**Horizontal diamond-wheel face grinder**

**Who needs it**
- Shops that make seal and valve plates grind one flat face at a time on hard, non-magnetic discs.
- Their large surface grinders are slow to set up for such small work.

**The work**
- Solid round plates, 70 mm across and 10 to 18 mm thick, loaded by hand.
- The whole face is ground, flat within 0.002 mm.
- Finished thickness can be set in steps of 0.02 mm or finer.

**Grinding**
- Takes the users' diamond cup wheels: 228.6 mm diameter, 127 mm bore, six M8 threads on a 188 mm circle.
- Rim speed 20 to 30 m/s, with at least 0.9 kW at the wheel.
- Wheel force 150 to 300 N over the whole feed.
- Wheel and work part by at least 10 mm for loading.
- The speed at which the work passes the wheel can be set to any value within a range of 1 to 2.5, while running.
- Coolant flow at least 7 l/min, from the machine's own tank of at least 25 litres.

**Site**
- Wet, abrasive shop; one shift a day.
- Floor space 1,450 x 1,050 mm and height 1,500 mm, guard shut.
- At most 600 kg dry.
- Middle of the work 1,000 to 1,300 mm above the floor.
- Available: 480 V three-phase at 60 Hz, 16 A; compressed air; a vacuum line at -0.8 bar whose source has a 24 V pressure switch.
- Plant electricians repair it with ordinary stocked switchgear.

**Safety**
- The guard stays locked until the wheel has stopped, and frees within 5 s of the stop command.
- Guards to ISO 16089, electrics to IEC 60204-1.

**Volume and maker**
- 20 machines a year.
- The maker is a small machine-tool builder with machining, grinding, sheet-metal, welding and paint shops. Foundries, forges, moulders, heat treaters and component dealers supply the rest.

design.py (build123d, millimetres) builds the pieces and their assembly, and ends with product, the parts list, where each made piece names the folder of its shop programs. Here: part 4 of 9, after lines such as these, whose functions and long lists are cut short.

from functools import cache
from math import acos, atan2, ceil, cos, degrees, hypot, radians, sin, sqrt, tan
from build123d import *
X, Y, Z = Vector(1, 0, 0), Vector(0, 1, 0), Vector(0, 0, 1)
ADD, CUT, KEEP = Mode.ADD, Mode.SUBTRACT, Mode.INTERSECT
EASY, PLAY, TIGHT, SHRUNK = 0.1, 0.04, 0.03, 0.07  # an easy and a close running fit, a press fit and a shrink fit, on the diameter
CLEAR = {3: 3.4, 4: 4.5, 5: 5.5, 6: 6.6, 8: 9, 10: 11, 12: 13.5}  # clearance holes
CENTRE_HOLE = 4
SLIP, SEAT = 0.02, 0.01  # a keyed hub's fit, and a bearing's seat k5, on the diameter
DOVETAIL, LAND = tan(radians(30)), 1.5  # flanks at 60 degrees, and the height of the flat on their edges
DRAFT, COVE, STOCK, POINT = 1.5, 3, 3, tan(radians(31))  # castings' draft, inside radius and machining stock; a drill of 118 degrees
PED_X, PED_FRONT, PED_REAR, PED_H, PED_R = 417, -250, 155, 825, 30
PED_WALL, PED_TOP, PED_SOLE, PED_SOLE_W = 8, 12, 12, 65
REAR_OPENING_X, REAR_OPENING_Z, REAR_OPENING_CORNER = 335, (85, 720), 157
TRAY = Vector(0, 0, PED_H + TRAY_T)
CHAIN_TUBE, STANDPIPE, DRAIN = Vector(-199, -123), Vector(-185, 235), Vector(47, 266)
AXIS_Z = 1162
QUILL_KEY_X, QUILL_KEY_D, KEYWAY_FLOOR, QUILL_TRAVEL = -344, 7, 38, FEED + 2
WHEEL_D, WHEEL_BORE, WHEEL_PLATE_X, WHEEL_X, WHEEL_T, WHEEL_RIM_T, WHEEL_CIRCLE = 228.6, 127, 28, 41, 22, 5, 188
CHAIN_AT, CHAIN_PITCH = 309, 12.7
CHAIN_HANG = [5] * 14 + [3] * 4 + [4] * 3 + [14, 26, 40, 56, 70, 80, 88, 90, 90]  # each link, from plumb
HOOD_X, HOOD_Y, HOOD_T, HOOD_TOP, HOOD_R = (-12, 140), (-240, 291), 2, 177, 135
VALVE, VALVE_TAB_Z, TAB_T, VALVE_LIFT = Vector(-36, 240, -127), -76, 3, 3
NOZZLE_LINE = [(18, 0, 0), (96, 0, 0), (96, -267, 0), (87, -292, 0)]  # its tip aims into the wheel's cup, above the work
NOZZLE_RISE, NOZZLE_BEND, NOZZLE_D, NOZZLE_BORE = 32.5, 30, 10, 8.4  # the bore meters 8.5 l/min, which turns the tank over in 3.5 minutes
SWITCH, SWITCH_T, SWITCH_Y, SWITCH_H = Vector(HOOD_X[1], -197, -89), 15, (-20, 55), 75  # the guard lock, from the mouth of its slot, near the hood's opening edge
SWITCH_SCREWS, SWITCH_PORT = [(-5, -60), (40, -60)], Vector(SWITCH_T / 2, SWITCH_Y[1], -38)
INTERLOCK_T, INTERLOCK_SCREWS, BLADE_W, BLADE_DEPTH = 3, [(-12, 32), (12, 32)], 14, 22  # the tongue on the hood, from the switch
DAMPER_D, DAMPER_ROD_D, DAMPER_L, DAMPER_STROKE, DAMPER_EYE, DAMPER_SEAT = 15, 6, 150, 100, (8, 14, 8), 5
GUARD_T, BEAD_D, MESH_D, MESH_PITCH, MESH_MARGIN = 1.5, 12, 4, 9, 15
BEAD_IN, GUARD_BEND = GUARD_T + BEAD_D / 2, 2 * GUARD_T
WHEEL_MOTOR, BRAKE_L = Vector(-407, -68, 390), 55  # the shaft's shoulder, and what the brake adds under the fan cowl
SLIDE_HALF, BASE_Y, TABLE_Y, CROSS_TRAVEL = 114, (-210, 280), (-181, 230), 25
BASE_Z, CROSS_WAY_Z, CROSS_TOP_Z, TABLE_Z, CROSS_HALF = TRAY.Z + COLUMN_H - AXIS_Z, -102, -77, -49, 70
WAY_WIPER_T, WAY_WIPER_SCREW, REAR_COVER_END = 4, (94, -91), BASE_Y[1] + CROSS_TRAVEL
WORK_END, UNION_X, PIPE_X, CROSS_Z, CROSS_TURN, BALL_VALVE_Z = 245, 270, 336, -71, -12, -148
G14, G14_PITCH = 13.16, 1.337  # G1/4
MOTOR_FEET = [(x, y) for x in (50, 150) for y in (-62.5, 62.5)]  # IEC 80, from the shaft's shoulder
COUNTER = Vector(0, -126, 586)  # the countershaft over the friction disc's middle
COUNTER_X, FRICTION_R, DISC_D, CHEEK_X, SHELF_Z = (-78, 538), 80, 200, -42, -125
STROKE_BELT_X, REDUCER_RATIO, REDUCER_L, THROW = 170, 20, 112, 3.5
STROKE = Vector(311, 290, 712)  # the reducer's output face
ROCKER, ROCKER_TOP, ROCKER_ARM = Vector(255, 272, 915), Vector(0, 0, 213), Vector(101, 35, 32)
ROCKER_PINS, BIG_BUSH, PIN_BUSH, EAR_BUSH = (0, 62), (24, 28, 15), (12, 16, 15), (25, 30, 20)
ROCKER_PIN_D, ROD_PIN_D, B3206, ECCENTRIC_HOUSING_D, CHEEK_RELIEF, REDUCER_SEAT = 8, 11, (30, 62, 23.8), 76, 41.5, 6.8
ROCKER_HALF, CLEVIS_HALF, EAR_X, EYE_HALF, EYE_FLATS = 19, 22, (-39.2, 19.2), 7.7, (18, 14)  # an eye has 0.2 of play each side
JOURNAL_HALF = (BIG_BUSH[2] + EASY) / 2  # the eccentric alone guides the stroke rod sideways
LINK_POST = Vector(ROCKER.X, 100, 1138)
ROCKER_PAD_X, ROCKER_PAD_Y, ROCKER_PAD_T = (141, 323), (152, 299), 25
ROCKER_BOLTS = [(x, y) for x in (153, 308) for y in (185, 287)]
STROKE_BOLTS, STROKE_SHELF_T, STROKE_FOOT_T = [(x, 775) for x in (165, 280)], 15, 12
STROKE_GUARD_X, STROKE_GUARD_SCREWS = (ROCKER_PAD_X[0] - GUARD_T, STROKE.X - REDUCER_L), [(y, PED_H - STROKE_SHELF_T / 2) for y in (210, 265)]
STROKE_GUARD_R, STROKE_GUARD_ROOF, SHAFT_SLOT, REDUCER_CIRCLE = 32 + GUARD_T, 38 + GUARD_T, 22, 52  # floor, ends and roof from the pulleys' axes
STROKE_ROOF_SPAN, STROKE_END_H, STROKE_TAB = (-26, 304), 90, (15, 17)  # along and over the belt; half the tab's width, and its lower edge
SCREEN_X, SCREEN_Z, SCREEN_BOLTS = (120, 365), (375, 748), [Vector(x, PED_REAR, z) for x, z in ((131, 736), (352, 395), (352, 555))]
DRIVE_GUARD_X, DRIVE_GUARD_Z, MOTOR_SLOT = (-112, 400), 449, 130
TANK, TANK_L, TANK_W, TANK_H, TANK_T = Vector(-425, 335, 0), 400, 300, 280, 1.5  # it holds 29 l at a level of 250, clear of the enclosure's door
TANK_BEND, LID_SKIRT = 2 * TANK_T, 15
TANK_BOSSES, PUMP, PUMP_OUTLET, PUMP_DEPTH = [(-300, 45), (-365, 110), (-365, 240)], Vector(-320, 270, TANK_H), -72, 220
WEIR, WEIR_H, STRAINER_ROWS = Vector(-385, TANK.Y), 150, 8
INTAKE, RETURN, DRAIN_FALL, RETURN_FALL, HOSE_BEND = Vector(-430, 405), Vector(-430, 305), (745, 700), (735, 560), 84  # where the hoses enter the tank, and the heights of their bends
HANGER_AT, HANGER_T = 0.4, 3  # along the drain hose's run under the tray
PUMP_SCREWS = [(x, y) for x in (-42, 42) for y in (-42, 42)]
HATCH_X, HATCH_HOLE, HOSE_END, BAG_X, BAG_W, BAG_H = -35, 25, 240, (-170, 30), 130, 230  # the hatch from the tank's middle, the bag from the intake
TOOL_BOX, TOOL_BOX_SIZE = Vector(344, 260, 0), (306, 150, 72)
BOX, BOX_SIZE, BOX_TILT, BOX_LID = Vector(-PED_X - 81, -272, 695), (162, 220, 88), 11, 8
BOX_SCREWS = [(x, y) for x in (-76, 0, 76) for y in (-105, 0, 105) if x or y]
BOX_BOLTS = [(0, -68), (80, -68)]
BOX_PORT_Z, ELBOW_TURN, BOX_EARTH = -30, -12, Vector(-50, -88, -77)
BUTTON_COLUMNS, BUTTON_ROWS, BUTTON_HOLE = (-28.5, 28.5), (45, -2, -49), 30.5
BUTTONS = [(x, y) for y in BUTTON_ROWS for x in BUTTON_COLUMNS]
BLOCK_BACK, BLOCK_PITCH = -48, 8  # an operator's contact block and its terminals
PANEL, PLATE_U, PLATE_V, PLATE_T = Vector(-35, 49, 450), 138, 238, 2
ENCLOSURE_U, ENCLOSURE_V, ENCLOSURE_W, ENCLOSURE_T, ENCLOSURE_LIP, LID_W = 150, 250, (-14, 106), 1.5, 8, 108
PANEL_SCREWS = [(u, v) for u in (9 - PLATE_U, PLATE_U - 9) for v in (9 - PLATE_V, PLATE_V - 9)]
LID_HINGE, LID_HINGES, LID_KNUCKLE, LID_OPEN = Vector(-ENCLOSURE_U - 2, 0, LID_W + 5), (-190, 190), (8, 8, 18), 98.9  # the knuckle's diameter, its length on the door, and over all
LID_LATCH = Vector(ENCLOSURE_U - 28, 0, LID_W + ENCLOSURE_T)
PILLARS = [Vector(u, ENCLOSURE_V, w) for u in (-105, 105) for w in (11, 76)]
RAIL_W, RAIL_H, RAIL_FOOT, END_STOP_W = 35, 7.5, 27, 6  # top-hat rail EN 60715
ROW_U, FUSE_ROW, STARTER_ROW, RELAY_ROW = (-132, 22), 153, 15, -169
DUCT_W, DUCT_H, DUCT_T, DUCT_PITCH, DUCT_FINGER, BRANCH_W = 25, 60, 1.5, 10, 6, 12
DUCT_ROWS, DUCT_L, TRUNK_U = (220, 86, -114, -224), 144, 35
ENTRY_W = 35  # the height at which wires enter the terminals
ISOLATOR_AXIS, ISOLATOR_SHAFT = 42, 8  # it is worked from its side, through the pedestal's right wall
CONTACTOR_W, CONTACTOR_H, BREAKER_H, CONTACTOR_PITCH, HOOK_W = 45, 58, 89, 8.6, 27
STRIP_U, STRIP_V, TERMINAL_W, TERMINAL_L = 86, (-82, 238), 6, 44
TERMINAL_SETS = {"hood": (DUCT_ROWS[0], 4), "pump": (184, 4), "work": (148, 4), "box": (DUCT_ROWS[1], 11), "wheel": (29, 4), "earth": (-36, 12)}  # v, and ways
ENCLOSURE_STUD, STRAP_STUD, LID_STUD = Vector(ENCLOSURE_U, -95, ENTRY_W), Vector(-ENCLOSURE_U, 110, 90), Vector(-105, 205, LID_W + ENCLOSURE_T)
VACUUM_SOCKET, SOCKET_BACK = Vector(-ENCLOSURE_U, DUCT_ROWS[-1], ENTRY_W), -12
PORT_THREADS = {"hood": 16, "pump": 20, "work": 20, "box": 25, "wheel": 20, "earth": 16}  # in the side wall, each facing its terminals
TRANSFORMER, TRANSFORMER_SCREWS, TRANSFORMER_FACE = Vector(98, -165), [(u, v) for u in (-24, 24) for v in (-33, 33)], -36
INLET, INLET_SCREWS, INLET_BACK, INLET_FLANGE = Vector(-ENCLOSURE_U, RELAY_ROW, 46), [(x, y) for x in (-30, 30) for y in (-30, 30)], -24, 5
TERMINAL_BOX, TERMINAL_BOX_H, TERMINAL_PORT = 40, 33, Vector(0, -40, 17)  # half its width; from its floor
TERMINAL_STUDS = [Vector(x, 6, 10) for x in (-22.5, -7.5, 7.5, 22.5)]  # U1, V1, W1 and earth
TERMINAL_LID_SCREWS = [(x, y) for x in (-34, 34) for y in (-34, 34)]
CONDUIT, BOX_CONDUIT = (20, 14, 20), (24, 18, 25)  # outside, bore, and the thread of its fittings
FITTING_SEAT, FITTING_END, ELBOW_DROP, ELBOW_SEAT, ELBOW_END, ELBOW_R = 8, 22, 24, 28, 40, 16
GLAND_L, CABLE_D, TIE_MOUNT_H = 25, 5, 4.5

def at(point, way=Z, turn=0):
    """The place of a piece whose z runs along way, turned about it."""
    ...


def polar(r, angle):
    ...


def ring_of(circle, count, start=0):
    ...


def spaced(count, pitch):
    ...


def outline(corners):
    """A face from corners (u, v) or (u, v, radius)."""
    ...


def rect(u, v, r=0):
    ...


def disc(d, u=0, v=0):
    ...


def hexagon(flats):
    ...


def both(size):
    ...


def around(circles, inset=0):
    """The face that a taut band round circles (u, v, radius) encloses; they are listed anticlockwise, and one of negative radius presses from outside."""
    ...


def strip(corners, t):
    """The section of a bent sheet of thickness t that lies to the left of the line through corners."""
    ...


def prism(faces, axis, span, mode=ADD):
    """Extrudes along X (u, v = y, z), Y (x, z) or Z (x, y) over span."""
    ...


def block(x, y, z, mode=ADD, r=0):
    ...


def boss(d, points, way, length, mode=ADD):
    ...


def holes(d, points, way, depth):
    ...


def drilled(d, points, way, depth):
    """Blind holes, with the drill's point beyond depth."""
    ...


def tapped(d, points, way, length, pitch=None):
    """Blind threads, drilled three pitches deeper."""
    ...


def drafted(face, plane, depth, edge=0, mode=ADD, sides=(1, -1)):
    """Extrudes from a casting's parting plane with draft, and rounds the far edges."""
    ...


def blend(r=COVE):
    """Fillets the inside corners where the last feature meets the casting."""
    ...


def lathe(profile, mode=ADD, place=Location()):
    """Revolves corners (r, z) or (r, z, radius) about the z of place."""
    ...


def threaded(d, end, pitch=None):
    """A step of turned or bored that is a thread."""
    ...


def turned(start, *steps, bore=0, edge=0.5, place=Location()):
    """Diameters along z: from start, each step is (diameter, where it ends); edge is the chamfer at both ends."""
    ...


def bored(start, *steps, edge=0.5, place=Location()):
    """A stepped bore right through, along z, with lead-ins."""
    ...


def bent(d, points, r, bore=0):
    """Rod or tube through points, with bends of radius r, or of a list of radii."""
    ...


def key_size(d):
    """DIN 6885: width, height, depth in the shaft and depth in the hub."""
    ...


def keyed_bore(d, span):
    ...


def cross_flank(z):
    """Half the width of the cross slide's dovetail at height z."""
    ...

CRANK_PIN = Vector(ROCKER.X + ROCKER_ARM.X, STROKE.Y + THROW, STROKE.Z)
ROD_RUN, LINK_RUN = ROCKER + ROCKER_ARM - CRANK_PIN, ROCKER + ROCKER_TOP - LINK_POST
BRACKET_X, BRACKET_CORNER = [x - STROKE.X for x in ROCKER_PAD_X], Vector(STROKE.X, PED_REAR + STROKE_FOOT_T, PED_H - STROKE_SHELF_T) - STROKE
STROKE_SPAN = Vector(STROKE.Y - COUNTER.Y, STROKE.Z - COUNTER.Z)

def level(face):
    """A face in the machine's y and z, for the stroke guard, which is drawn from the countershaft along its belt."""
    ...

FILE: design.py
def make_stroke_guard_side():
    """The case's other cheek and its roof, on the reducer's face; a tab shuts the slot over the countershaft."""
    tab, right, out, roof, r = STROKE_GUARD_X[0] + GUARD_T + 1, STROKE_GUARD_X[1], STROKE_GUARD_R, STROKE_GUARD_ROOF, GUARD_BEND
    rear, foot, shelf = STROKE_SPAN.length + out, PED_REAR + STROKE_FOOT_T + 2, PED_H - STROKE_SHELF_T - 2
    behind = outline([(PED_REAR + 3, 0), (rear, 0), (rear, shelf), (foot, shelf), (foot, STROKE.Z + 43), (PED_REAR + 3, STROKE.Z + 43)])
    cheek = rect((-out, rear), (-out, 200), r) - (rect(both(rear), (roof - r - 1, 200)) - level(behind))
    with BuildPart() as p:
        prism(cheek, X, (right - GUARD_T, right))
        prism(level(rect((PED_FRONT, COUNTER.Y + SHAFT_SLOT / 2), (COUNTER.Z - SHAFT_SLOT / 2, COUNTER.Z + SHAFT_SLOT / 2), SHAFT_SLOT / 2)), X, STROKE_GUARD_X, CUT)
        holes(SHAFT_SLOT, (right, STROKE_SPAN.length, 0), -X, GUARD_T)
        prism([level(disc(CLEAR[5], STROKE.Y + y, STROKE.Z + z)) for y, z in ring_of(REDUCER_CIRCLE, 4, 45)], X, STROKE_GUARD_X, CUT)
        prism(strip([(right, roof - r - 1), (right, roof, r), (tab + r + 1, roof)], GUARD_T), Y, STROKE_ROOF_SPAN)
        prism(strip([(tab + r + 1, roof), (tab, roof, r), (tab, STROKE_TAB[1])], GUARD_T), Y, both(STROKE_TAB[0]))
    return p.part


def make_drive_screen():
    """Shuts the variator's room at the back, beside the enclosure; the stroke guard passes through its slot."""
    (left, right), (low, top), near, far, r = SCREEN_X, SCREEN_Z, STROKE_GUARD_X[0] - 1.5, STROKE_GUARD_X[1] + 2, GUARD_BEND
    flat, slot_floor, knee = left + r + 1, 632, 580
    with BuildPart() as p:
        prism(outline([
            (flat, low), (right, low, 8), (right, knee, 20), (far + 14, knee + right - far - 14, 8), (far, knee + right - far - 14, 4),
            (far, slot_floor, 4), (near, slot_floor, 4), (near, top, 4), (flat, top, 4),
        ]), Y, (PED_REAR, PED_REAR + GUARD_T))
        prism(strip([(flat, PED_REAR + GUARD_T), (left, PED_REAR + GUARD_T, r), (left, PED_REAR - 20)], GUARD_T), Z, (low, REAR_OPENING_Z[1] - 5))
        holes(CLEAR[6], SCREEN_BOLTS, Y, GUARD_T)
    return p.part


def make_drive_guard():
    """Floor and left wall of the variator's room: they shut it off from the door, the plug and the rear opening."""
    (left, right), floor, r = DRIVE_GUARD_X, DRIVE_GUARD_Z, GUARD_BEND
    front, rear, back = PED_FRONT + PED_WALL + 1, PED_REAR - PED_WALL - 1, PANEL.Y + ENCLOSURE_W[0] - 2
    flat, lip, foot, wing, ear, top = left + r + 1, front + r + 1, floor + r + 1, SCREEN_X[0] + 4, REAR_OPENING_Z[1] - 2, PED_H - PED_TOP - 5
    with BuildPart() as p:
        prism(outline([(flat, lip), (right - 12, lip), (right, lip + 12), (right, rear - 12), (right - 12, rear), (wing, rear, 4), (wing, back, 4), (flat, back)]), Z, (floor, floor + GUARD_T))
        block(both(MOTOR_SLOT / 2), (COUNTER.Y - MOTOR_SLOT / 2, rear), (floor, floor + GUARD_T), CUT, r=MOTOR_SLOT / 2)
        prism(strip([(left, foot), (left, floor, r), (flat, floor)], GUARD_T), Y, (lip, back))
        prism(outline([(lip, foot), (back, foot), (back, ear, 4), (rear, ear, 4), (rear, top, 4), (lip, top, 4)]), X, (left, left + GUARD_T))
        prism(strip([(lip, floor + GUARD_T), (front, floor + GUARD_T, r), (front, floor - 15)], GUARD_T), X, (flat + 12, right - 12))
    return p.part


def make_eccentric():
    journal, start = CRANK_PIN.X - STROKE.X, BRACKET_X[1]
    shoulder = start + B3206[2]
    with BuildPart() as p:
        turned(start, (B3206[0] + SEAT, shoulder - 2), (B3206[0] - 0.6, shoulder), (36, journal - JOURNAL_HALF))  # seat k5 for 3206
        boss(BIG_BUSH[0] - PLAY, (THROW, 0, journal - JOURNAL_HALF), Z, 2 * JOURNAL_HALF)
        keyed_bore(14, (start, 35.5))
        holes(8, (THROW, 0, journal + JOURNAL_HALF), -Z, 18)
    return p.part


def make_eccentric_cap():
    with BuildPart() as p:
        turned(-14, threaded(8, 0), (28, 26), edge=1)
        holes(5, (0, -14, 8), Y, 28)  # for a tommy bar
    return p.part


def make_stroke_rod():
    with BuildPart() as p:
        prism(disc(14), Z, (EYE_FLATS[0], ROD_RUN.length - EYE_FLATS[1]))
    return p.part


def rod_eye(flat, size):
    """It is welded on by its flat, and reamed afterwards."""
    with BuildPart() as p:
        prism((disc(2 * flat + 4) & rect((-30, flat), both(30))) - disc(size[1]), Z, both(size[2] / 2))
    return p.part


def make_eccentric_eye():
    return rod_eye(EYE_FLATS[0], BIG_BUSH)


def make_pin_eye():
    return rod_eye(EYE_FLATS[1], PIN_BUSH)


def make_rocker_bracket():
    floor = TRAY.Z - ROCKER.Z
    with BuildPart() as p:
        block([x - ROCKER.X for x in ROCKER_PAD_X], [y - ROCKER.Y for y in ROCKER_PAD_Y], (floor, floor + ROCKER_PAD_T), r=6)
        holes(CLEAR[8], [(x - ROCKER.X, y - ROCKER.Y, floor) for x, y in ROCKER_BOLTS], Z, ROCKER_PAD_T)
    return p.part


def make_rocker_ear():
    """Both ears are reamed in line after welding."""
    front, sole, (_, seat, t) = ROCKER_PAD_Y[0] - ROCKER.Y, TRAY.Z + ROCKER_PAD_T - ROCKER.Z, EAR_BUSH
    with BuildPart() as p:
        prism(around([(0, 0, 27), (front + 24, sole + 15, 18), (front + 35, sole - 5, 18)]) & rect(both(200), (sole, 50)), Z, (0, t))
        holes(seat, (0, 0, 0), Z, t)
    return p.part


def rocker_casting():
    """Parted at x = 0."""
    top = ROCKER_TOP.Z
    with BuildPart() as p:
        drafted(disc(53), Plane.YZ, ROCKER_HALF + STOCK)
        drafted(around([(0, 0, 23), (0, top, 19.5)]), Plane.YZ, 15, 3)
        blend()
        drafted(outline([(side * 21.5, top + z, r) for side, z, r in ((-1, -45, 3), (1, -45, 3), (1, 21.5, 21), (-1, 21.5, 21))]), Plane.YZ, CLEVIS_HALF + STOCK)
        blend()
    return p.part


def make_rocker():
    top = ROCKER_TOP.Z
    with BuildPart() as p:
        add(rocker_casting())
        prism(rect(both(ROCKER_HALF), both(50)) + rect(both(CLEVIS_HALF), (50, top + 30)), Y, both(40), KEEP)
        block(both(8), both(40), (top - 26, top + 30), CUT)
        holes(EAR_BUSH[0], (-ROCKER_HALF, 0, 0), X, 2 * ROCKER_HALF)
        holes(12, (-CLEVIS_HALF, 0, top), X, 2 * CLEVIS_HALF)
        holes(ROCKER_PIN_D, (0, -30, 0), Y, 60)
    return p.part


def make_rocker_shaft():
    with BuildPart() as p:
        turned(EAR_X[0] - 1, (EAR_BUSH[0] - PLAY, ROCKER_ARM.X - 9), edge=1)
        holes(ROCKER_PIN_D, [(-EAR_BUSH[0] / 2, 0, z) for z in ROCKER_PINS], X, EAR_BUSH[0])
        drilled(CENTRE_HOLE, Z * (EAR_X[0] - 1), Z, 3)
    return p.part


def rocker_arm_casting():
    """Parted in the middle of the arm."""
    middle = ROCKER_ARM.X - EYE_HALF - 10
    with BuildPart() as p:
        for side, depth, edge in ((1, 10 + STOCK, 0), (-1, 10, 2)):
            drafted(around([(0, 0, 30.5), (ROCKER_ARM.Y, ROCKER_ARM.Z, 18)]), Plane.YZ.offset(middle), depth, edge, sides=(side,))
        drafted(disc(50), Plane.YZ.offset(middle), middle + EAR_X[0] + STOCK, sides=(-1,))
        blend()
    return p.part


def make_rocker_arm():
    face = ROCKER_ARM.X - EYE_HALF
    with BuildPart() as p:
        add(rocker_arm_casting())
        block((0.2 - EAR_X[0], face), both(80), both(80), KEEP)
        holes(EAR_BUSH[0], (0, 0, 0), X, face)
        holes(ROD_PIN_D, (face, ROCKER_ARM.Y, ROCKER_ARM.Z), -X, 20)
        holes(ROCKER_PIN_D, (ROCKER_PINS[1], -25, 0), Y, 50)
    return p.part


def make_rod_pin():
    with BuildPart() as p:
        turned(-20, (ROD_PIN_D + TIGHT, 0), (PIN_BUSH[0] - PLAY, 2 * EYE_HALF), (24, 21))
    return p.part


def make_link_pin():
    with BuildPart() as p:
        turned(-CLEVIS_HALF, (PIN_BUSH[0] - PLAY, 8), (PIN_BUSH[0] + TIGHT, CLEVIS_HALF), (22, CLEVIS_HALF + 2))
    return p.part


def make_slide_link():
    with BuildPart() as p:
        block((0, LINK_RUN.length), both(10), both(7.5))
        boss(36, [(x, 0, -7.5) for x in (0, LINK_RUN.length)], Z, 15)
        holes(PIN_BUSH[1], [(x, 0, -7.5) for x in (0, LINK_RUN.length)], Z, 15)
    return p.part


def make_link_post():
    sole = AXIS_Z + TABLE_Z - LINK_POST.Z
    with BuildPart() as p:
        prism(outline([(-15, sole), (15, sole), (15, 15, 15), (-15, 15, 15)]), X, both(CLEVIS_HALF))
        boss(16 + TIGHT, (0, 0, sole), -Z, 20)
        block(both(8), both(15), (-19, 15), CUT)
        holes(PIN_BUSH[0], (-CLEVIS_HALF, 0, 0), X, 2 * CLEVIS_HALF)
    return p.part


# ---------------------------------------------------------------- coolant tank, tool box and enclosure

DRAIN_RUN = DRAIN + Z * DRAIN_FALL[0], INTAKE + Z * DRAIN_FALL[1]
HANGER = DRAIN_RUN[0] + (DRAIN_RUN[1] - DRAIN_RUN[0]) * HANGER_AT


def make_tank_pan():
    """Floor and both ends, folded from one strip."""
    half = TANK_L / 2
    with BuildPart() as p:
        prism(strip([(-half, TANK_H - TANK_T), (-half, 0, TANK_BEND), (half, 0, TANK_BEND), (half, TANK_H - TANK_T)], TANK_T), X, both(TANK_W / 2 - 2 * TANK_T))
    return p.part


def make_tank_side():
    half = TANK_L / 2
    with BuildPart() as p:
        prism(outline([(-half, 0, TANK_BEND), (half, 0, TANK_BEND), (half, TANK_H - TANK_T), (-half, TANK_H - TANK_T)]), Z, (0, TANK_T))
    return p.part


def make_tank_weir():
    """Sludge settles behind it; the coolant passes through its strainer holes to the pump."""
    half, top = TANK_W / 2 - 2 * TANK_T, TANK_H - LID_SKIRT
    sheet = outline([(-half, TANK_T), (half, TANK_T), (half, top), (-half, top)])
    mesh = [disc(3, u, WEIR_H + 6 * j) for u in spaced(40, 6) for j in range(STRAINER_ROWS)]
    with BuildPart() as p:
        prism(Face(sheet.outer_wire(), [hole.outer_wire() for hole in mesh]), Z, (0, TANK_T))
    return p.part


def tank_lid_section():
    half = TANK_W / 2 + TANK_T
    return strip([(half, TANK_H - LID_SKIRT), (half, TANK_H, TANK_BEND), (-half, TANK_H, TANK_BEND), (-half, TANK_H - LID_SKIRT)], TANK_T)


def make_tank_lid():
    with BuildPart() as p:
        prism(tank_lid_section(), X, (HATCH_X + 1, TANK_L / 2))
        holes(34, [spot - TANK + Z * TANK_H for spot in (INTAKE, RETURN)], -Z, TANK_T)
        holes(72, PUMP - TANK, -Z, TANK_T)
        holes(CLEAR[6], [PUMP - TANK + (x, y, 0) for x, y in PUMP_SCREWS], -Z, TANK_T)
    return p.part


def make_tank_hatch():
    """Lifts off, with pump and hoses in place, to change the filter bag and clean the tank."""
    with BuildPart() as p:
        prism(tank_lid_section(), X, (-TANK_L / 2, HATCH_X))
        holes(HATCH_HOLE, (HATCH_X - 35, 0, TANK_H), -Z, TANK_T)  # for a finger, and to see the level
    return p.part


def make_tank_boss():
    with BuildPart() as p:
        turned(0, (20, TANK.Y - TANK_W / 2 + TANK_T - PED_REAR))
        tapped(8, (0, 0, 0), Z, 15)
    return p.part


def make_hose_hanger():
    """Holds the drain hose up, above the enclosure's door."""
    with BuildPart() as p:
        prism(outline([(-21, -21, 20), (21, -21, 20), (21, PED_H - HANGER.Z), (-21, PED_H - HANGER.Z)]) - disc(29), Z, both(HANGER_T / 2))
    return p.part


def folded_box(length, width, height):
    """Open at the top; its four walls meet at their inner edges."""
    r, t = TANK_BEND, TANK_T
    with BuildPart() as p:
        block(both(length / 2 - r - 1), both(width / 2 - r - 1), (0, t))
        for along, across, span, half in ((X, Y, length / 2, width / 2), (Y, X, width / 2, length / 2)):
            prism([strip([(-half, r + 1), (-half, 0, r), (r + 1 - half, 0)], t), strip([(half - r - 1, 0), (half, 0, r), (half, r + 1)], t)], along, both(span - r - 1))
            for wall in ((-half, t - half), (half - t, half)):
                prism(rect(both(span - t - 0.3), (r + 1, height)), across, wall)
    return p.part


def make_tool_box():
    """For the spanners and the other work holders."""
    length, width, height = TOOL_BOX_SIZE
    return folded_box(length - 2 * TANK_T, width - 2 * TANK_T, height - TANK_T)


def make_tool_box_lid():
    length, width, _ = TOOL_BOX_SIZE
    return folded_box(length + 2 * TANK_T, width + 2 * TANK_T, LID_SKIRT)


def make_enclosure_pillar():
    length = PED_H - PED_TOP - PANEL.Z - ENCLOSURE_V
    with BuildPart() as p:
        turned(0, (20, length))
        tapped(6, (0, 0, 0), Z, 16)
        tapped(6, (0, 0, length), -Z, 16)
    return p.part


ROW_L, STRIP_L, TRUNK_L = ROW_U[1] - ROW_U[0], STRIP_V[1] - STRIP_V[0], DUCT_ROWS[0] - DUCT_ROWS[-1] + DUCT_W
RAILS, STRIP_RAIL = [Pos(sum(ROW_U) / 2, v) for v in (FUSE_ROW, STARTER_ROW, RELAY_ROW)], at((STRIP_U, sum(STRIP_V) / 2), Z, 90)
DUCTS, TRUNK = [Pos(TRUNK_U - (DUCT_W + DUCT_L) / 2, v) for v in DUCT_ROWS], at((TRUNK_U, (DUCT_ROWS[0] + DUCT_ROWS[-1]) / 2), Z, 90)


def fixings(length):
    """The screws along a rail or duct."""
    return [(x, 0) for x in both(length / 2 - 20) + (0,) * (length > 300)]


def fixed(places, length):
    return [(place * Pos(point)).position for place in places for point in fixings(length)]


RAIL_SCREWS, DUCT_SCREWS = fixed(RAILS, ROW_L) + fixed([STRIP_RAIL], STRIP_L), fixed(DUCTS, DUCT_L) + fixed([TRUNK], TRUNK_L)


def make_mounting_plate():
    with BuildPart() as p:
        block(both(PLATE_U), both(PLATE_V), (-PLATE_T, 0), r=6)
        holes(CLEAR[5], PANEL_SCREWS, -Z, PLATE_T)
        holes(4, RAIL_SCREWS + DUCT_SCREWS + [TRANSFORMER + point for point in TRANSFORMER_SCREWS], -Z, PLATE_T)
    return p.part


# ---------------------------------------------------------------- standard parts

FLATS = {4: 7, 5: 8, 6: 10, 8: 13, 10: 16, 12: 18, 16: 24, 20: 30}


@cache
def cap_screw(d, length):  # ISO 4762
    with BuildPart() as p:
        turned(-length, (d, 0), ({4: 7, 5: 8.5, 6: 10, 8: 13, 10: 16, 12: 18}[d], d))
        prism(hexagon(0.8 * d), Z, (0.45 * d, d), CUT)
    return p.part


@cache
def hex_bolt(d, length):  # ISO 4017
    with BuildPart() as p:
        boss(d, (0, 0, 0), -Z, length)
        prism(hexagon(FLATS[d]), Z, (0, {5: 3.5, 6: 4, 8: 5.3, 10: 6.4, 12: 7.5, 16: 10}[d]))
    return p.part


@cache
def button_screw(d, length):  # ISO 7380
    r = {3: 5.7, 4: 7.6, 5: 9.5, 6: 10.5, 8: 14}[d] / 2
    with BuildPart() as p:
        lathe([(0, -length), (d / 2, -length), (d / 2, 0), (r, 0), (r, 0.1 * d), (0.4 * d, 0.55 * d), (0, 0.55 * d)])
        prism(hexagon(0.6 * d), Z, (0.2 * d, d), CUT)
    return p.part


@cache
def pan_screw(d, length, slotted=False):  # ISO 7045
    with BuildPart() as p:
        lathe([(0, -length), (d / 2, -length), (d / 2, 0), (d, 0), (d, 0.75 * d, 0.4 * d), (0, 0.75 * d)])
        prism([Rot(0, 0, a) * rect(both(d if slotted else d / 2), both(d / 8)) for a in (0, 90)[:2 - slotted]], Z, (0.4 * d, d), CUT)
    return p.part


@cache
def sunk_screw(d, length):  # ISO 10642
    with BuildPart() as p:
        lathe([(0, -length), (d / 2, -length), (d / 2, -0.62 * d), (1.12 * d, 0), (0, 0)])
        prism(hexagon(0.6 * d), Z, (-0.44 * d, 0), CUT)
    return p.part


@cache
def set_screw(d, length):  # ISO 4026, and threaded rod
    with BuildPart() as p:
        turned(-length, (d, 0))
        if length < 60:
            prism(hexagon(d / 2), Z, (-0.4 * d, 0), CUT)
    return p.part


def dog_screw():  # ISO 4028 M10 x 16
    with BuildPart() as p:
        turned(-16, (QUILL_KEY_D, -10.7), (10, 0))
        prism(hexagon(5), Z, (-4, 0), CUT)
    return p.part


@cache
def spring_pin(d, length):  # ISO 8752, as fitted
    with BuildPart() as p:
        turned(0, (d + 2 * TIGHT, length), bore=0.6 * d, edge=0.2)
    return p.part


@cache
def dowel(d, length):  # ISO 2338
    with BuildPart() as p:
        turned(0, (d, length), edge=0.1 * d)
    return p.part


@cache
def rivet(d, grip):
    """As it is set, with a round head at each end."""
    r, head = 0.875 * d, 0.6 * d
    ball = (r ** 2 + head ** 2) / (2 * head)
    with BuildPart() as p:
        with Locations((0, 0, head - ball), (0, 0, ball - head - grip)):
            Sphere(ball)
        block(both(d), both(d), (-grip, 0), CUT)
        boss(d, (0, 0, 0), -Z, grip)
    return p.part

@cache
def nut(d):  # ISO 4032; M20: ISO 4035
    with BuildPart() as p:
        prism(hexagon(FLATS[d]) - disc(d), Z, (0, {4: 3.2, 5: 4.7, 6: 5.2, 8: 6.8, 10: 8.4, 12: 10.8, 16: 14.8, 20: 10}[d]))
    return p.part


@cache
def ring(bore, d, length, edge=0):
    """A washer, a bearing's ring, a straight hose or a coil spring."""
    with BuildPart() as p:
        turned(0, (d, length), bore=bore, edge=edge)
    return p.part


def circlip(bore, d, t, lugs):
    """DIN 471 and 472; the lugs for the pliers lie on the diameter lugs."""
    eyes = [(lugs / 2, y) for y in both(2.8)]
    with BuildPart() as p:
        prism(disc(d) - disc(bore) - rect((0, d), both(2)), Z, (0, t))
        boss(3.4, eyes, Z, t)
        holes(1.7, eyes, Z, t)
    return p.part


def bush(size):  # ISO 4379
    return ring(size[0], size[1] + TIGHT, size[2])


def o_ring(bore):
    with BuildPart() as p:
        Torus(bore / 2 + 1, 1)
    return p.part


def lip_seal(size):  # DIN 3760
    shaft, seat, width = size[0] / 2 - 0.03, size[1] / 2 + 0.04, size[2]
    with BuildPart() as p:
        lathe([(seat, 0), (seat, width), (shaft + 0.6, width), (shaft, 2), (shaft, 1.5), (shaft + 1, 0.5), (shaft + 2, 0.5), (shaft + 2, width - 1.5), (seat - 1.5, width - 1.5), (seat - 1.5, 0)])
    return p.part


def inner_ring(size):
    return ring(size[0], size[0] + 0.32 * (size[1] - size[0]), size[2], 0.5)


def outer_ring(size):
    return ring(size[0] + 0.32 * (size[1] - size[0]) + 0.6, size[1], size[2], 0.5)


@cache
def key(d, length, tight=0):
    """DIN 6885 A, where it lies in a shaft of diameter d along z; in a seat P9 it is tight."""
    width, height, deep, _ = key_size(d)
    width += tight
    with BuildPart() as p:
        prism(rect(both(width / 2), both(length / 2), width / 2), Y, (d / 2 - deep, d / 2 - deep + height))
    return p.part


# ---------------------------------------------------------------- bought units

FOOT_MOTOR_BOX, FLANGE_MOTOR_BOX, PUMP_BOX = at((0, 84, -80), Y, 90), at((0, 84, -80), Y), at((51, 0, 100), X, 180)


def terminal_box(place):
    """A motor's terminal box about the middle of its floor; the board is linked in star for 480 V."""
    half, (first, _, third, last) = TERMINAL_BOX, TERMINAL_STUDS
    with BuildPart(mode=Mode.PRIVATE) as p:
        block(both(half), both(half), (-27, TERMINAL_BOX_H), r=6)
        block(both(half - 6), both(half - 6), (0, TERMINAL_BOX_H), CUT, r=12)
        block((first.X - 7, third.X + 7), (first.Y - 7, first.Y + 22), (0, first.Z), r=2)
        boss(10, last, -Z, last.Z)
        block((first.X - 4, third.X + 4), (first.Y + 11, first.Y + 19), (first.Z, first.Z + 1), r=4)
        studs = TERMINAL_STUDS + [stud + Y * 15 for stud in TERMINAL_STUDS[:3]]
        boss(4, studs, Z, 8)
        prism([Pos(stud.X, stud.Y) * hexagon(FLATS[4]) for stud in studs], Z, (first.Z + 1, first.Z + 4))
        holes(CONDUIT[2], TERMINAL_PORT, Y, 6)
        holes(4, [(x, y, TERMINAL_BOX_H) for x, y in TERMINAL_LID_SCREWS], -Z, 12)
    add(place * p.part)


@cache
def terminal_lid():
    with BuildPart() as p:
        block(both(TERMINAL_BOX), both(TERMINAL_BOX), (0, 3), r=6)
        holes(CLEAR[4], TERMINAL_LID_SCREWS, Z, 3)
    return p.part


def motor_case(feet):
    """IEC 80, its shaft's shoulder at z = 0; the one on feet has the brake."""
    end = -235 - BRAKE_L * feet
    with BuildPart() as p:
        lathe([(13, -2), (30, -2), (30, 0), (60, 0), (60, -12), (70, -24), (70, -170), (79, -170), (79, end, 14), (0, end), (0, -30), (13, -30)])
        prism([Rot(0, 0, a) * rect((68, 79), both(1.5)) for a in range(0, 360, 15)], Z, (-168, -28))
        terminal_box(FOOT_MOTOR_BOX if feet else FLANGE_MOTOR_BOX)
        if feet:
            for side in (-1, 1):
                prism(outline([(side * x, y) for x, y in ((30, -80), (77, -80), (77, -70), (50, -70), (50, -45), (30, -55))]), Z, (-163, -37))
            holes(10, [(y, -80, -x) for x, y in MOTOR_FEET], Y, 10)
            holes(20, [(y, -70, -x) for x, y in MOTOR_FEET], Y, 28)
        else:
            turned(0, (80, 3), bore=60, edge=0)
            holes(6, ring_of(100, 4, 45), -Z, 12)
    return p.part


def motor_shaft():
    with BuildPart() as p:
        turned(-29.9, (25.8, 0), (19 - 0.02, 40))
        prism(rect(both(2.98), (6, 38), 2.9), Y, (6, 12))
    return p.part


def reducer_case():
    """Planetary 60, its output face at z = 0."""
    with BuildPart() as p:
        turned(-REDUCER_L, (60, 0), (40, 3), bore=17.2)
        holes(5, ring_of(REDUCER_CIRCLE, 4, 45), -Z, 10)
        holes(5, [(x, y, -REDUCER_L) for x, y in ring_of(REDUCER_CIRCLE, 4, 45)], Z, 12)
    return p.part


def reducer_shaft(end):
    with BuildPart() as p:
        turned(0.1 - REDUCER_L / 2, (17, 4), (14 - 0.02, end))
        prism(rect(both(2.48), (end - 20, end - 2), 2.4), Y, (4, 9))
    return p.part


def flange_housing():  # UCFL 204
    with BuildPart() as p:
        prism(around([(45, 0, 11.5), (0, 0, 30), (-45, 0, 11.5), (0, 0, 30)]), Z, (0, 11))
        boss(58, (0, 0, 0), Z, 25.5)
        holes(29.6, (0, 0, 0), Z, 26)
        holes(12, [(x, 0, 0) for x in both(45)], Z, 11)
    return p.part


def flange_insert():
    with BuildPart() as p:
        turned(2.3, (29, 33.3), bore=20, edge=0)
        holes(5, (0, 0, 29.5), X, 15)
    return p.part


def belt(*wheels):
    """SPZ, in the plane z = 0, round pulleys (u, v, pitch diameter)."""
    path = around([(u, v, d / 2 + 2) for u, v, d in wheels]).outer_wire()
    straight = path.edges().filter_by(GeomType.LINE)[0]
    start, way = straight @ 0, straight % 0
    inward = Z.cross(way) * (1 if Z.cross(way).dot(Vector(*wheels[0][:2]) - start) > 0 else -1)
    with BuildPart() as p:
        sweep(Plane(start, inward, way) * outline([(0, -4.85), (8, -2.1), (8, 2.1), (0, 4.85)]), path)
    return p.part


def friction_tyre():
    with BuildPart() as p:
        lathe([(FRICTION_R - 8, -8), (FRICTION_R, -8, 5), (FRICTION_R, 8, 5), (FRICTION_R - 8, 8)])
    return p.part


def chain():
    """Hangs from its first pin, at the origin, in the plane z = 0."""
    pins = [Vector()]
    for lean in CHAIN_HANG:
        pins.append(pins[-1] + polar(CHAIN_PITCH, lean - 90))
    half = CHAIN_PITCH / 2
    plate = (disc(9.8, -half, 0) + rect(both(half), both(3)) + disc(9.8, half, 0)).face()
    links = [Pos((a + b) / 2) * Rot(0, 0, lean - 90) * plate for a, b, lean in zip(pins, pins[1:], CHAIN_HANG)]
    with BuildPart() as p:
        boss(7.7, [pin - Z * 2 for pin in pins], Z, 4)
        boss(3.6, [pin - Z * 5 for pin in pins[1:]], Z, 10)
        for faces, spans in ((links[::2], ((-3, -2), (2, 3))), (links[1::2], ((-4.2, -3.2), (3.2, 4.2)))):
            for span in spans:
                prism(faces, Z, span)
        holes(5, (0, -0.9, -5), Z, 10)
    return p.part


@cache
def oil_cup(d, height):
    with BuildPart() as p:
        turned(-7, (8, 0), (13, 5), (d - 2, height - 11), (d, height - 3), (d + 1, height))
        holes(3, (0, 0, -7), Z, 16)
        holes(d - 5, (0, 0, 8), Z, height - 10)
    return p.part


@cache
def ball_knob(d, thread):  # DIN 319
    with BuildPart() as p:
        Sphere(d / 2)
        block(both(d), both(d), (-d, 2 - d / 2), CUT)
        holes(thread, (0, 0, 1), -Z, d)
    return p.part


def star_knob():  # DIN 6336
    with BuildPart() as p:
        lathe([(0, 0), (11, 0), (11, 18), (31, 20, 3), (31, 34, 6), (0, 36)])
        holes(18, ring_of(72, 7), Z, 40)
        holes(10, (0, 0, 0), Z, 20)
    return p.part


def collar_nut():  # DIN 6331
    with BuildPart() as p:
        boss(22, (0, 0, 0), Z, 4)
        prism(hexagon(16), Z, (0, 15))
        holes(10, (0, 0, 0), Z, 15)
    return p.part


def thumb_screw(d, length, head):  # DIN 653
    with BuildPart() as p:
        turned(-length, (d, 0), (head, d + 1))
    return p.part


def eye_bolt():  # DIN 444, its eye along z
    with BuildPart() as p:
        boss(5, (0, 0, 0), Y, 14)
        boss(12, (0, 0, -3), Z, 6)
        holes(5, (0, 0, -3), Z, 6)
    return p.part


def wheel_body():
    with BuildPart() as p:
        lathe([(WHEEL_BORE / 2, 0), (WHEEL_D / 2, 0), (WHEEL_D / 2, WHEEL_T), (86, WHEEL_T), (78, 10), (WHEEL_BORE / 2, 10)])
        holes(8, ring_of(WHEEL_CIRCLE, 6), Z, 17)
    return p.part


def union_rotor():
    with BuildPart() as p:
        turned(-11, (G14, 0), (17, 45), bore=6)
        prism(hexagon(22), Z, (0, 16))
        holes(6, (0, 0, 0), Z, 16)
    return p.part


def union_body():
    port = PIPE_X - UNION_X
    with BuildPart() as p:
        turned(22, (42, port + 10), edge=2)
        holes(17.1, (0, 0, 22), Z, 23.1)
        holes(8, (0, 0, 22), Z, port - 18)
        holes(8, (0, 0, port), -Y, 21)
        holes(G14, (0, -10, port), -Y, 11)
    return p.part


@cache
def nipple(length, flats=0):
    """G1/4 at both ends, from z = 0 down."""
    with BuildPart() as p:
        turned(-length, (G14, 0))
        if flats:
            prism(hexagon(flats), Z, (-length / 2 - 4, 4 - length / 2))
        holes(8, (0, 0, 0), -Z, length)
    return p.part


def pipe_cross():
    with BuildPart() as p:
        for way in (Z, Y):
            turned(-25, (22, -17), (19, 17), (22, 25), place=at((0, 0, 0), way))
        for way in (Z, -Z, Y, -Y):
            holes(8, (0, 0, 0), way, 25)
            holes(G14, way * 14, way, 11)
    return p.part


def pipe_plug():
    with BuildPart() as p:
        turned(-9, (G14, 3))
        block(both(4.5), both(4.5), (3, 12))
    return p.part


def gauge():
    """Its stem's thread points to -z, its dial to +y."""
    with BuildPart() as p:
        turned(-10, (G14, 20))
        block(both(7), both(7), (4, 16))
        turned(-14, (57, 8), (60, 16), edge=1.5, place=at((0, 0, 46), Y))
        holes(52, (0, 16, 46), -Y, 2)
    return p.part


def ball_valve():
    with BuildPart() as p:
        turned(-18, (27, 18), edge=2)
        prism(hexagon(21), Z, both(28))
        boss(14, (0, 0, 0), X, 18)
        holes(8, (0, 0, -28), Z, 56)
        holes(8.1, (6, 0, 0), X, 12)
        holes(11.1, (6, 0, 0), X, 2.2)
        for way in (Z, -Z):
            holes(G14, way * 17, way, 11)
    return p.part


def valve_lever():
    with BuildPart() as p:
        boss(8, (6.1, 0, 0), X, 20)
        boss(11, (6.1, 0, 0), X, 2)  # the stem's collar
        prism(strip([(18.2, 8), (18.2, -18, 4), (28, -32, 4), (28, -40)], 2), Y, both(7))
        block((25.5, 32.5), both(9), (-78, -34), r=3)
    return p.part


def hose_plug():
    with BuildPart() as p:
        turned(-38, (10, -33), (12, -29), (9, -25), (14, -16))
        prism(hexagon(17), Z, (-17, 0))
        holes(6, (0, 0, 0), -Z, 38)
        holes(G14, (0, 0, 0), -Z, 11)
    return p.part


def coolant_valve():
    wall = HOOD_X[0] - VALVE.X
    with BuildPart() as p:
        turned(-40, (24, -26), (31, 14), (20, 24), edge=2)
        turned(-62, (16, -34), (24, wall), (G14, wall + 13), place=at((0, 0, 0), X))
        prism(hexagon(27), X, (-32, -20))
        for d, start, way, depth in ((12, X * -62, X, 55), (8.5, X * -10.5, -Z, 16), (26, Z * -10, -Z, 12), (10, Z * -10, Z, 14.5), (9, X * 0, X, 40), (8.1, Z * 24, -Z, 21)):
            holes(d, start, way, depth)
    return p.part


def valve_plunger():
    top, poppet = VALVE_TAB_Z - VALVE.Z, -10 - VALVE_LIFT
    with BuildPart() as p:
        turned(poppet - 3, (14, poppet), (4, 5), (8, top - 22), (21, top), edge=1.5)
    return p.part


def widest(points):
    """The radii that round each corner of the line through points as widely as it can."""
    points = [Vector(p) for p in points]
    return [0.48 * min((a - b).length, (c - b).length) * tan(radians((a - b).get_angle(c - b)) / 2) for a, b, c in zip(points, points[1:], points[2:])]


def hose(d, bore, points, radii=None):
    with BuildPart() as p:
        bent(d, points, radii or widest(points), bore)
    return p.part


def hose_clip(d):  # DIN 3017
    with BuildPart() as p:
        turned(0, (d + 1.4, 9), bore=d, edge=0)
        boss(8, (-9, d / 2 + 4.2, 4.5), X, 20)
    return p.part


def interlock_switch():
    """Its back lies at x = 0, and the tongue goes in from above; a spring locks it there until the solenoid, or a key in the front edge, frees it."""
    middle = SWITCH_T / 2
    with BuildPart() as p:
        prism(rect(SWITCH_Y, (-SWITCH_H, 0), 3), X, (0, SWITCH_T))
        block((middle - INTERLOCK_T / 2 - 1, middle + INTERLOCK_T / 2 + 1), both(BLADE_W / 2 + 1), (-BLADE_DEPTH - 2, 0), CUT)
        holes(6, [(0, y, z) for y, z in SWITCH_SCREWS], X, 11)
        holes(7, (middle, SWITCH_Y[0], -30), Y, 4)
        boss(9, SWITCH_PORT, Y, 4)
    return p.part


def interlock_tongue():
    """As the hood draws it out, it forces the switch's contact open."""
    blade, (_, screws) = (SWITCH_T - INTERLOCK_T) / 2, INTERLOCK_SCREWS[0]
    with BuildPart() as p:
        prism(strip([(0, screws), (0, 14, 5), (blade, 6, 2), (blade, -BLADE_DEPTH)], INTERLOCK_T), Y, both(BLADE_W / 2))
        prism(rect(both(20), (screws - 9, screws + 9), 3), X, (0, INTERLOCK_T))
        holes(CLEAR[5], [(0, y, z) for y, z in INTERLOCK_SCREWS], X, INTERLOCK_T)
        block((blade, blade + INTERLOCK_T), both(4), (3 - BLADE_DEPTH, 10 - BLADE_DEPTH), CUT)
    return p.part


def damper_half(*steps):
    """Diameters along z from an eye whose bore lies along x."""
    bore, d, width = DAMPER_EYE
    prism(disc(d), X, both(width / 2))
    turned(bore / 2 + 1, (width - 1, 16), *steps)
    prism(disc(bore), X, both(width / 2), CUT)


def damper_tube():
    with BuildPart() as p:
        damper_half((DAMPER_D, DAMPER_L))
        holes(DAMPER_ROD_D + EASY, Z * DAMPER_L, -Z, DAMPER_STROKE + 25)
    return p.part


def damper_rod():
    with BuildPart() as p:
        damper_half((DAMPER_ROD_D, DAMPER_L))
    return p.part


def nozzle_coupling():
    """Its body is the valve's back nut; its own nut grips the pipe once that is aimed."""
    seat = NOZZLE_LINE[0][0]
    with BuildPart() as p:
        prism(hexagon(19), Z, (0, seat - 1))
        boss(14, Z * (seat - 1), Z, 3)
        prism(hexagon(17), Z, (seat + 2, seat + 14))
        bored(0, (G14, 14), (NOZZLE_BORE, seat), (NOZZLE_D - TIGHT, seat + 14), edge=0)
    return p.part


def filter_bag():
    """Lies in the tank; its collar grips the drain hose, which comes down at the origin."""
    with BuildPart() as room:
        block((BAG_X[0] + 1.5, BAG_X[1] - 1.5), both(BAG_W / 2 - 1.5), (TANK_T + 1.5, BAG_H - 1.5))
        fillet(room.edges(), 12.5)
    with BuildPart() as p:
        block(BAG_X, both(BAG_W / 2), (TANK_T, BAG_H))
        fillet(p.edges(), 14)
        boss(31, Z * BAG_H, Z, HOSE_END + 14 - BAG_H)
        add(room.part, mode=CUT)
        holes(28 - TIGHT, Z * (BAG_H - 2), Z, 30)
    return p.part


@cache
def way_oiler():
    with BuildPart() as p:
        turned(-6, (6, 0), (9, 2.5), (6.5, 7), (10, 13))
        holes(2.5, Z * -6, Z, 17)
    return p.part


@cache
def way_wiper():
    """Its lip lies on a flat way and on the flank beside it."""
    low, high, edge = CROSS_WAY_Z - TIGHT, CROSS_TOP_Z - LAND, SLIDE_HALF - 1
    with BuildPart() as p:
        prism(outline([(cross_flank(low) - TIGHT, low), (edge, low), (edge, high, 3), (cross_flank(high) - TIGHT, high)]) - disc(CLEAR[5], *WAY_WIPER_SCREW), Y, both(WAY_WIPER_T / 2))
    return p.part


def tension_spring(d, wire, length):
    """Along z; the insides of its loops are at 0 and length."""
    outer, inner = d / 2 - 0.1, d / 2 - wire + 0.1
    with BuildPart() as p:
        turned(d, (d, length - d), bore=d - 2 * wire, edge=0)
        prism(rect(both(outer), (inner - outer, length + outer - inner), outer) - rect(both(inner), (0, length), inner), X, both((outer - inner) / 2))
    return p.part


def pump():
    with BuildPart() as p:
        turned(-PUMP_DEPTH, (68, 22 - PUMP_DEPTH), (40, 0), (70, 30), (96, 160), edge=3)
        block((PUMP_OUTLET - 16, 52), both(52), (0, 8), r=10)
        block((PUMP_OUTLET - 10, 0), both(10), (8, 16))
        boss(16, (PUMP_OUTLET, 0, 16), Z, 32)
        terminal_box(PUMP_BOX)
        holes(16, Z * -PUMP_DEPTH, Z, PUMP_DEPTH + 15)
        holes(12, (0, 0, 8), -X, -PUMP_OUTLET)
        holes(13, (PUMP_OUTLET, 0, 48), -Z, 46.5)
        holes(CLEAR[6], PUMP_SCREWS, Z, 8)
    return p.part


def button_box():
    width, height, depth = BOX_SIZE
    with BuildPart() as p:
        block(both(width / 2), both(height / 2), (-depth, -BOX_LID), r=7)
        fillet(p.edges().group_by(Axis.Z)[0], 5)
        block(both(width / 2 - 3), both(height / 2 - 3), (3 - depth, -BOX_LID), CUT, r=4)
        boss(9, [(x, y, -BOX_LID) for x, y in BOX_SCREWS], -Z, 9)
        holes(4, [(x, y, -BOX_LID) for x, y in BOX_SCREWS], -Z, 9)
        holes(CLEAR[6], [(width / 2, y, z) for y, z in BOX_BOLTS], -X, 3)
        holes(BOX_CONDUIT[2], (0, -height / 2, BOX_PORT_Z), Y, 3)
        boss(10, BOX_EARTH, -Z, 8)
        holes(4, BOX_EARTH, -Z, 8)
    return p.part


def button_lid():
    width, height, _ = BOX_SIZE
    with BuildPart() as p:
        block(both(width / 2), both(height / 2), (-BOX_LID, 0), r=7)
        fillet(p.edges().group_by(Axis.Z)[-1], 3)
        block(both(width / 2 - 11), both(height / 2 - 11), (-BOX_LID, -3), CUT, r=4)
        holes(BUTTON_HOLE, BUTTONS, -Z, 3)
        holes(CLEAR[4], BOX_SCREWS, -Z, BOX_LID)
        holes(11, BOX_SCREWS, -Z, 4)
    return p.part


def legend_plate():
    with BuildPart() as p:
        prism(rect(both(21), (-18, 28), 2) - disc(BUTTON_HOLE), Z, (0, 0.8))
    return p.part


@cache
def button_body():
    """A 30 mm operator with its contact block; the panel's face is at z = 0."""
    with BuildPart() as p:
        block(both(17), both(20), (BLOCK_BACK, -3), r=3)
        holes(4, [(0, y, BLOCK_BACK) for y in spaced(4, BLOCK_PITCH)], Z, 9)
        turned(-3, (30, 13))
        holes(25, (0, 0, 4), Z, 9)
    return p.part


@cache
def button_ring(height):
    with BuildPart() as p:
        turned(0.8, (34, height), edge=1)
        prism(outline(ring_of(38, 8, 22.5)), Z, (0.8, 6))
        holes(30, (0, 0, 0), Z, height)
        if height > 20:  # the lamp's guard
            for angle in (0, 60, 120):
                way = Vector(*polar(1, angle))
                holes(9, way * -20 + Z * (height - 12), way, 40)
    return p.part


@cache
def button_cap(kind):
    with BuildPart() as p:
        if kind == "mushroom":
            lathe([(0, 7), (12.4, 7), (12.4, 20), (20.5, 20), (20.5, 30, 7), (0, 33)])
        elif kind == "lens":
            lathe([(0, 7), (12.4, 7), (12.4, 42, 7), (0, 42)])
        elif kind == "selector":
            turned(4, (24.8, 15))
            block(both(3), both(11), (15, 21), r=2)
        else:
            turned(7, (24.8, 15), edge=1)
    return p.part


@cache
def conduit_elbow(size):
    """Its thread points to -z, its socket to +x."""
    d, bore, thread = size
    with BuildPart() as p:
        bent(thread, [(0, 0, -8), (0, 0, ELBOW_DROP), (ELBOW_SEAT - 2, 0, ELBOW_DROP)], ELBOW_R, bore)
        turned(0, (thread + 5, 4), bore=bore, edge=0)
        prism(Pos(0, ELBOW_DROP) * hexagon(d + 7), X, (ELBOW_SEAT - 4, ELBOW_END))
        holes(bore, (ELBOW_SEAT, 0, ELBOW_DROP), -X, 4)
        holes(d, (ELBOW_SEAT, 0, ELBOW_DROP), X, ELBOW_END - ELBOW_SEAT)
    return p.part


@cache
def conduit_gland(size):
    d, bore, thread = size
    with BuildPart() as p:
        turned(-8, (thread, 0), (d + 5, FITTING_END))
        prism(hexagon(d + 6), Z, (0, FITTING_SEAT))
        bored(-8, (bore, FITTING_SEAT), (d, FITTING_END))
    return p.part


@cache
def cable_gland():  # M16, its seal closed on the cable
    with BuildPart() as p:
        turned(-8, (16, 0), (15, 6), (18.5, GLAND_L), edge=1)
        for span in ((0, 3.5), (5.5, 18)):
            prism(hexagon(19), Z, span)
        bored(-8, (10, GLAND_L - 10), (CABLE_D - 0.1, GLAND_L))
    return p.part


@cache
def gland_nut(thread):  # EN 62444
    with BuildPart() as p:
        prism(hexagon(thread + 5) - disc(thread), Z, (0, 3.5))
    return p.part


def grommet(hole, wall):
    with BuildPart() as p:
        turned(-wall - 2, (hole + 3, -wall), (hole, 0), (hole + 5, 3), bore=8, edge=1)
    return p.part


@cache
def tie_mount():  # for a bundle along x
    with BuildPart() as p:
        block(both(9.5), both(9.5), (0, 1.5), r=2)
        block(both(5), both(4), (1.5, TIE_MOUNT_H))
        block(both(2), both(4), (1.5, 3.2), CUT)
    return p.part


# ---------------------------------------------------------------- enclosure and switchgear

PORTS = {name: Vector(ENCLOSURE_U, v, ENTRY_W) for name, (v, _) in TERMINAL_SETS.items()}
INLET_PLACE, SHAFT_SEAL = at(INLET, -X), Vector(-ENCLOSURE_U, FUSE_ROW, ISOLATOR_AXIS)
COLUMNS_U = [ROW_U[1] - END_STOP_W - 1 - (k + 0.5) * CONTACTOR_W for k in (2, 1, 0)]  # the devices of all rows stand in three columns


def enclosure_plan(inset):
    return rect(both(ENCLOSURE_U - inset), both(ENCLOSURE_V - inset), max(4 - inset, 1))


def lid_hinges(leaf, spans, bore):
    """The door's or the box's half of both hinges."""
    knuckle = Pos(LID_HINGE.X, LID_HINGE.Z)
    for low, high in spans:
        for v in LID_HINGES:
            prism((knuckle * disc(LID_KNUCKLE[0]) + leaf - knuckle * disc(bore)).face(), Y, (v + low, v + high))


def enclosure():
    (back, front), t, (_, middle, length) = ENCLOSURE_W, ENCLOSURE_T, LID_KNUCKLE
    bosses = [(u, v, -PLATE_T) for u, v in PANEL_SCREWS]
    with BuildPart() as p:
        prism(enclosure_plan(0), Z, ENCLOSURE_W)
        prism(enclosure_plan(t), Z, (back + t, front - t), CUT)
        prism(enclosure_plan(ENCLOSURE_LIP), Z, (front - t, front), CUT)
        boss(11, bosses, -Z, -PLATE_T - back - t)
        holes(5, bosses, -Z, -PLATE_T - back - t)
        lid_hinges(outline([(-ENCLOSURE_U + u, w) for u, w in ((0, front - 16), (0, front - 2), (-1, front - 1), (-1, LID_HINGE.Z), (-4, LID_HINGE.Z), (-4, front - 16))]),
                   ((-length / 2, -middle / 2), (middle / 2 + 2 * EASY, length / 2)), 3)
        holes(CLEAR[6], PILLARS, -Y, t)
        for name, point in PORTS.items():
            holes(PORT_THREADS[name] + 0.4, point, -X, t)
        holes(CLEAR[6], ENCLOSURE_STUD, -X, t)
        for d, points in ((50, INLET), (CLEAR[5], [INLET + (0, v, w) for v, w in INLET_SCREWS]), (CLEAR[6], STRAP_STUD), (16.4, VACUUM_SOCKET), (12, SHAFT_SEAL)):
            holes(d, points, X, t)
    return p.part


def enclosure_lid():
    """The door; its skirt leaves the hinges' side open."""
    t = ENCLOSURE_T
    with BuildPart() as p:
        prism(enclosure_plan(-t - 0.5), Z, (LID_W - 10, LID_W + t))
        prism(enclosure_plan(-0.5), Z, (LID_W - 10, LID_W), CUT)
        for edge, top in ((6, LID_W), (0, LID_W + t)):
            block((-2 * ENCLOSURE_U, edge - ENCLOSURE_U), both(2 * ENCLOSURE_V), (0, top), CUT)
        lid_hinges(rect((-ENCLOSURE_U, 16 - ENCLOSURE_U), (LID_W + t, LID_W + t + 3)), [both(LID_KNUCKLE[1] / 2)], 3.15)
        holes(20, LID_LATCH, -Z, t)
        holes(CLEAR[6], LID_STUD, -Z, t)
    return p.part


def enclosure_latch():
    """A square key turns its tongue behind the box's lip, and the tongue's ramps draw the door in; the door's face is at z = 0."""
    lip, reach = ENCLOSURE_W[1] - ENCLOSURE_T - LID_LATCH.Z, (0, ENCLOSURE_U - LID_LATCH.X - 3)
    with BuildPart() as p:
        prism(rect(reach, both(8), 6), Z, (lip - 3, lip))
        prism([outline([(3 * side, lip), (8 * side, lip), (8 * side, lip - 1.5)]) for side in (-1, 1)], X, reach, CUT)
        turned(lip - 3, (26, -ENCLOSURE_T), (20 - EASY, EASY), (28, 5))
        block(both(4), both(4), (-3, 5), CUT)
    return p.part


def enclosure_gasket(t=3):
    with BuildPart() as p:
        prism(enclosure_plan(0.5) - enclosure_plan(ENCLOSURE_LIP - 0.5), Z, (LID_W - t, LID_W))
    return p.part
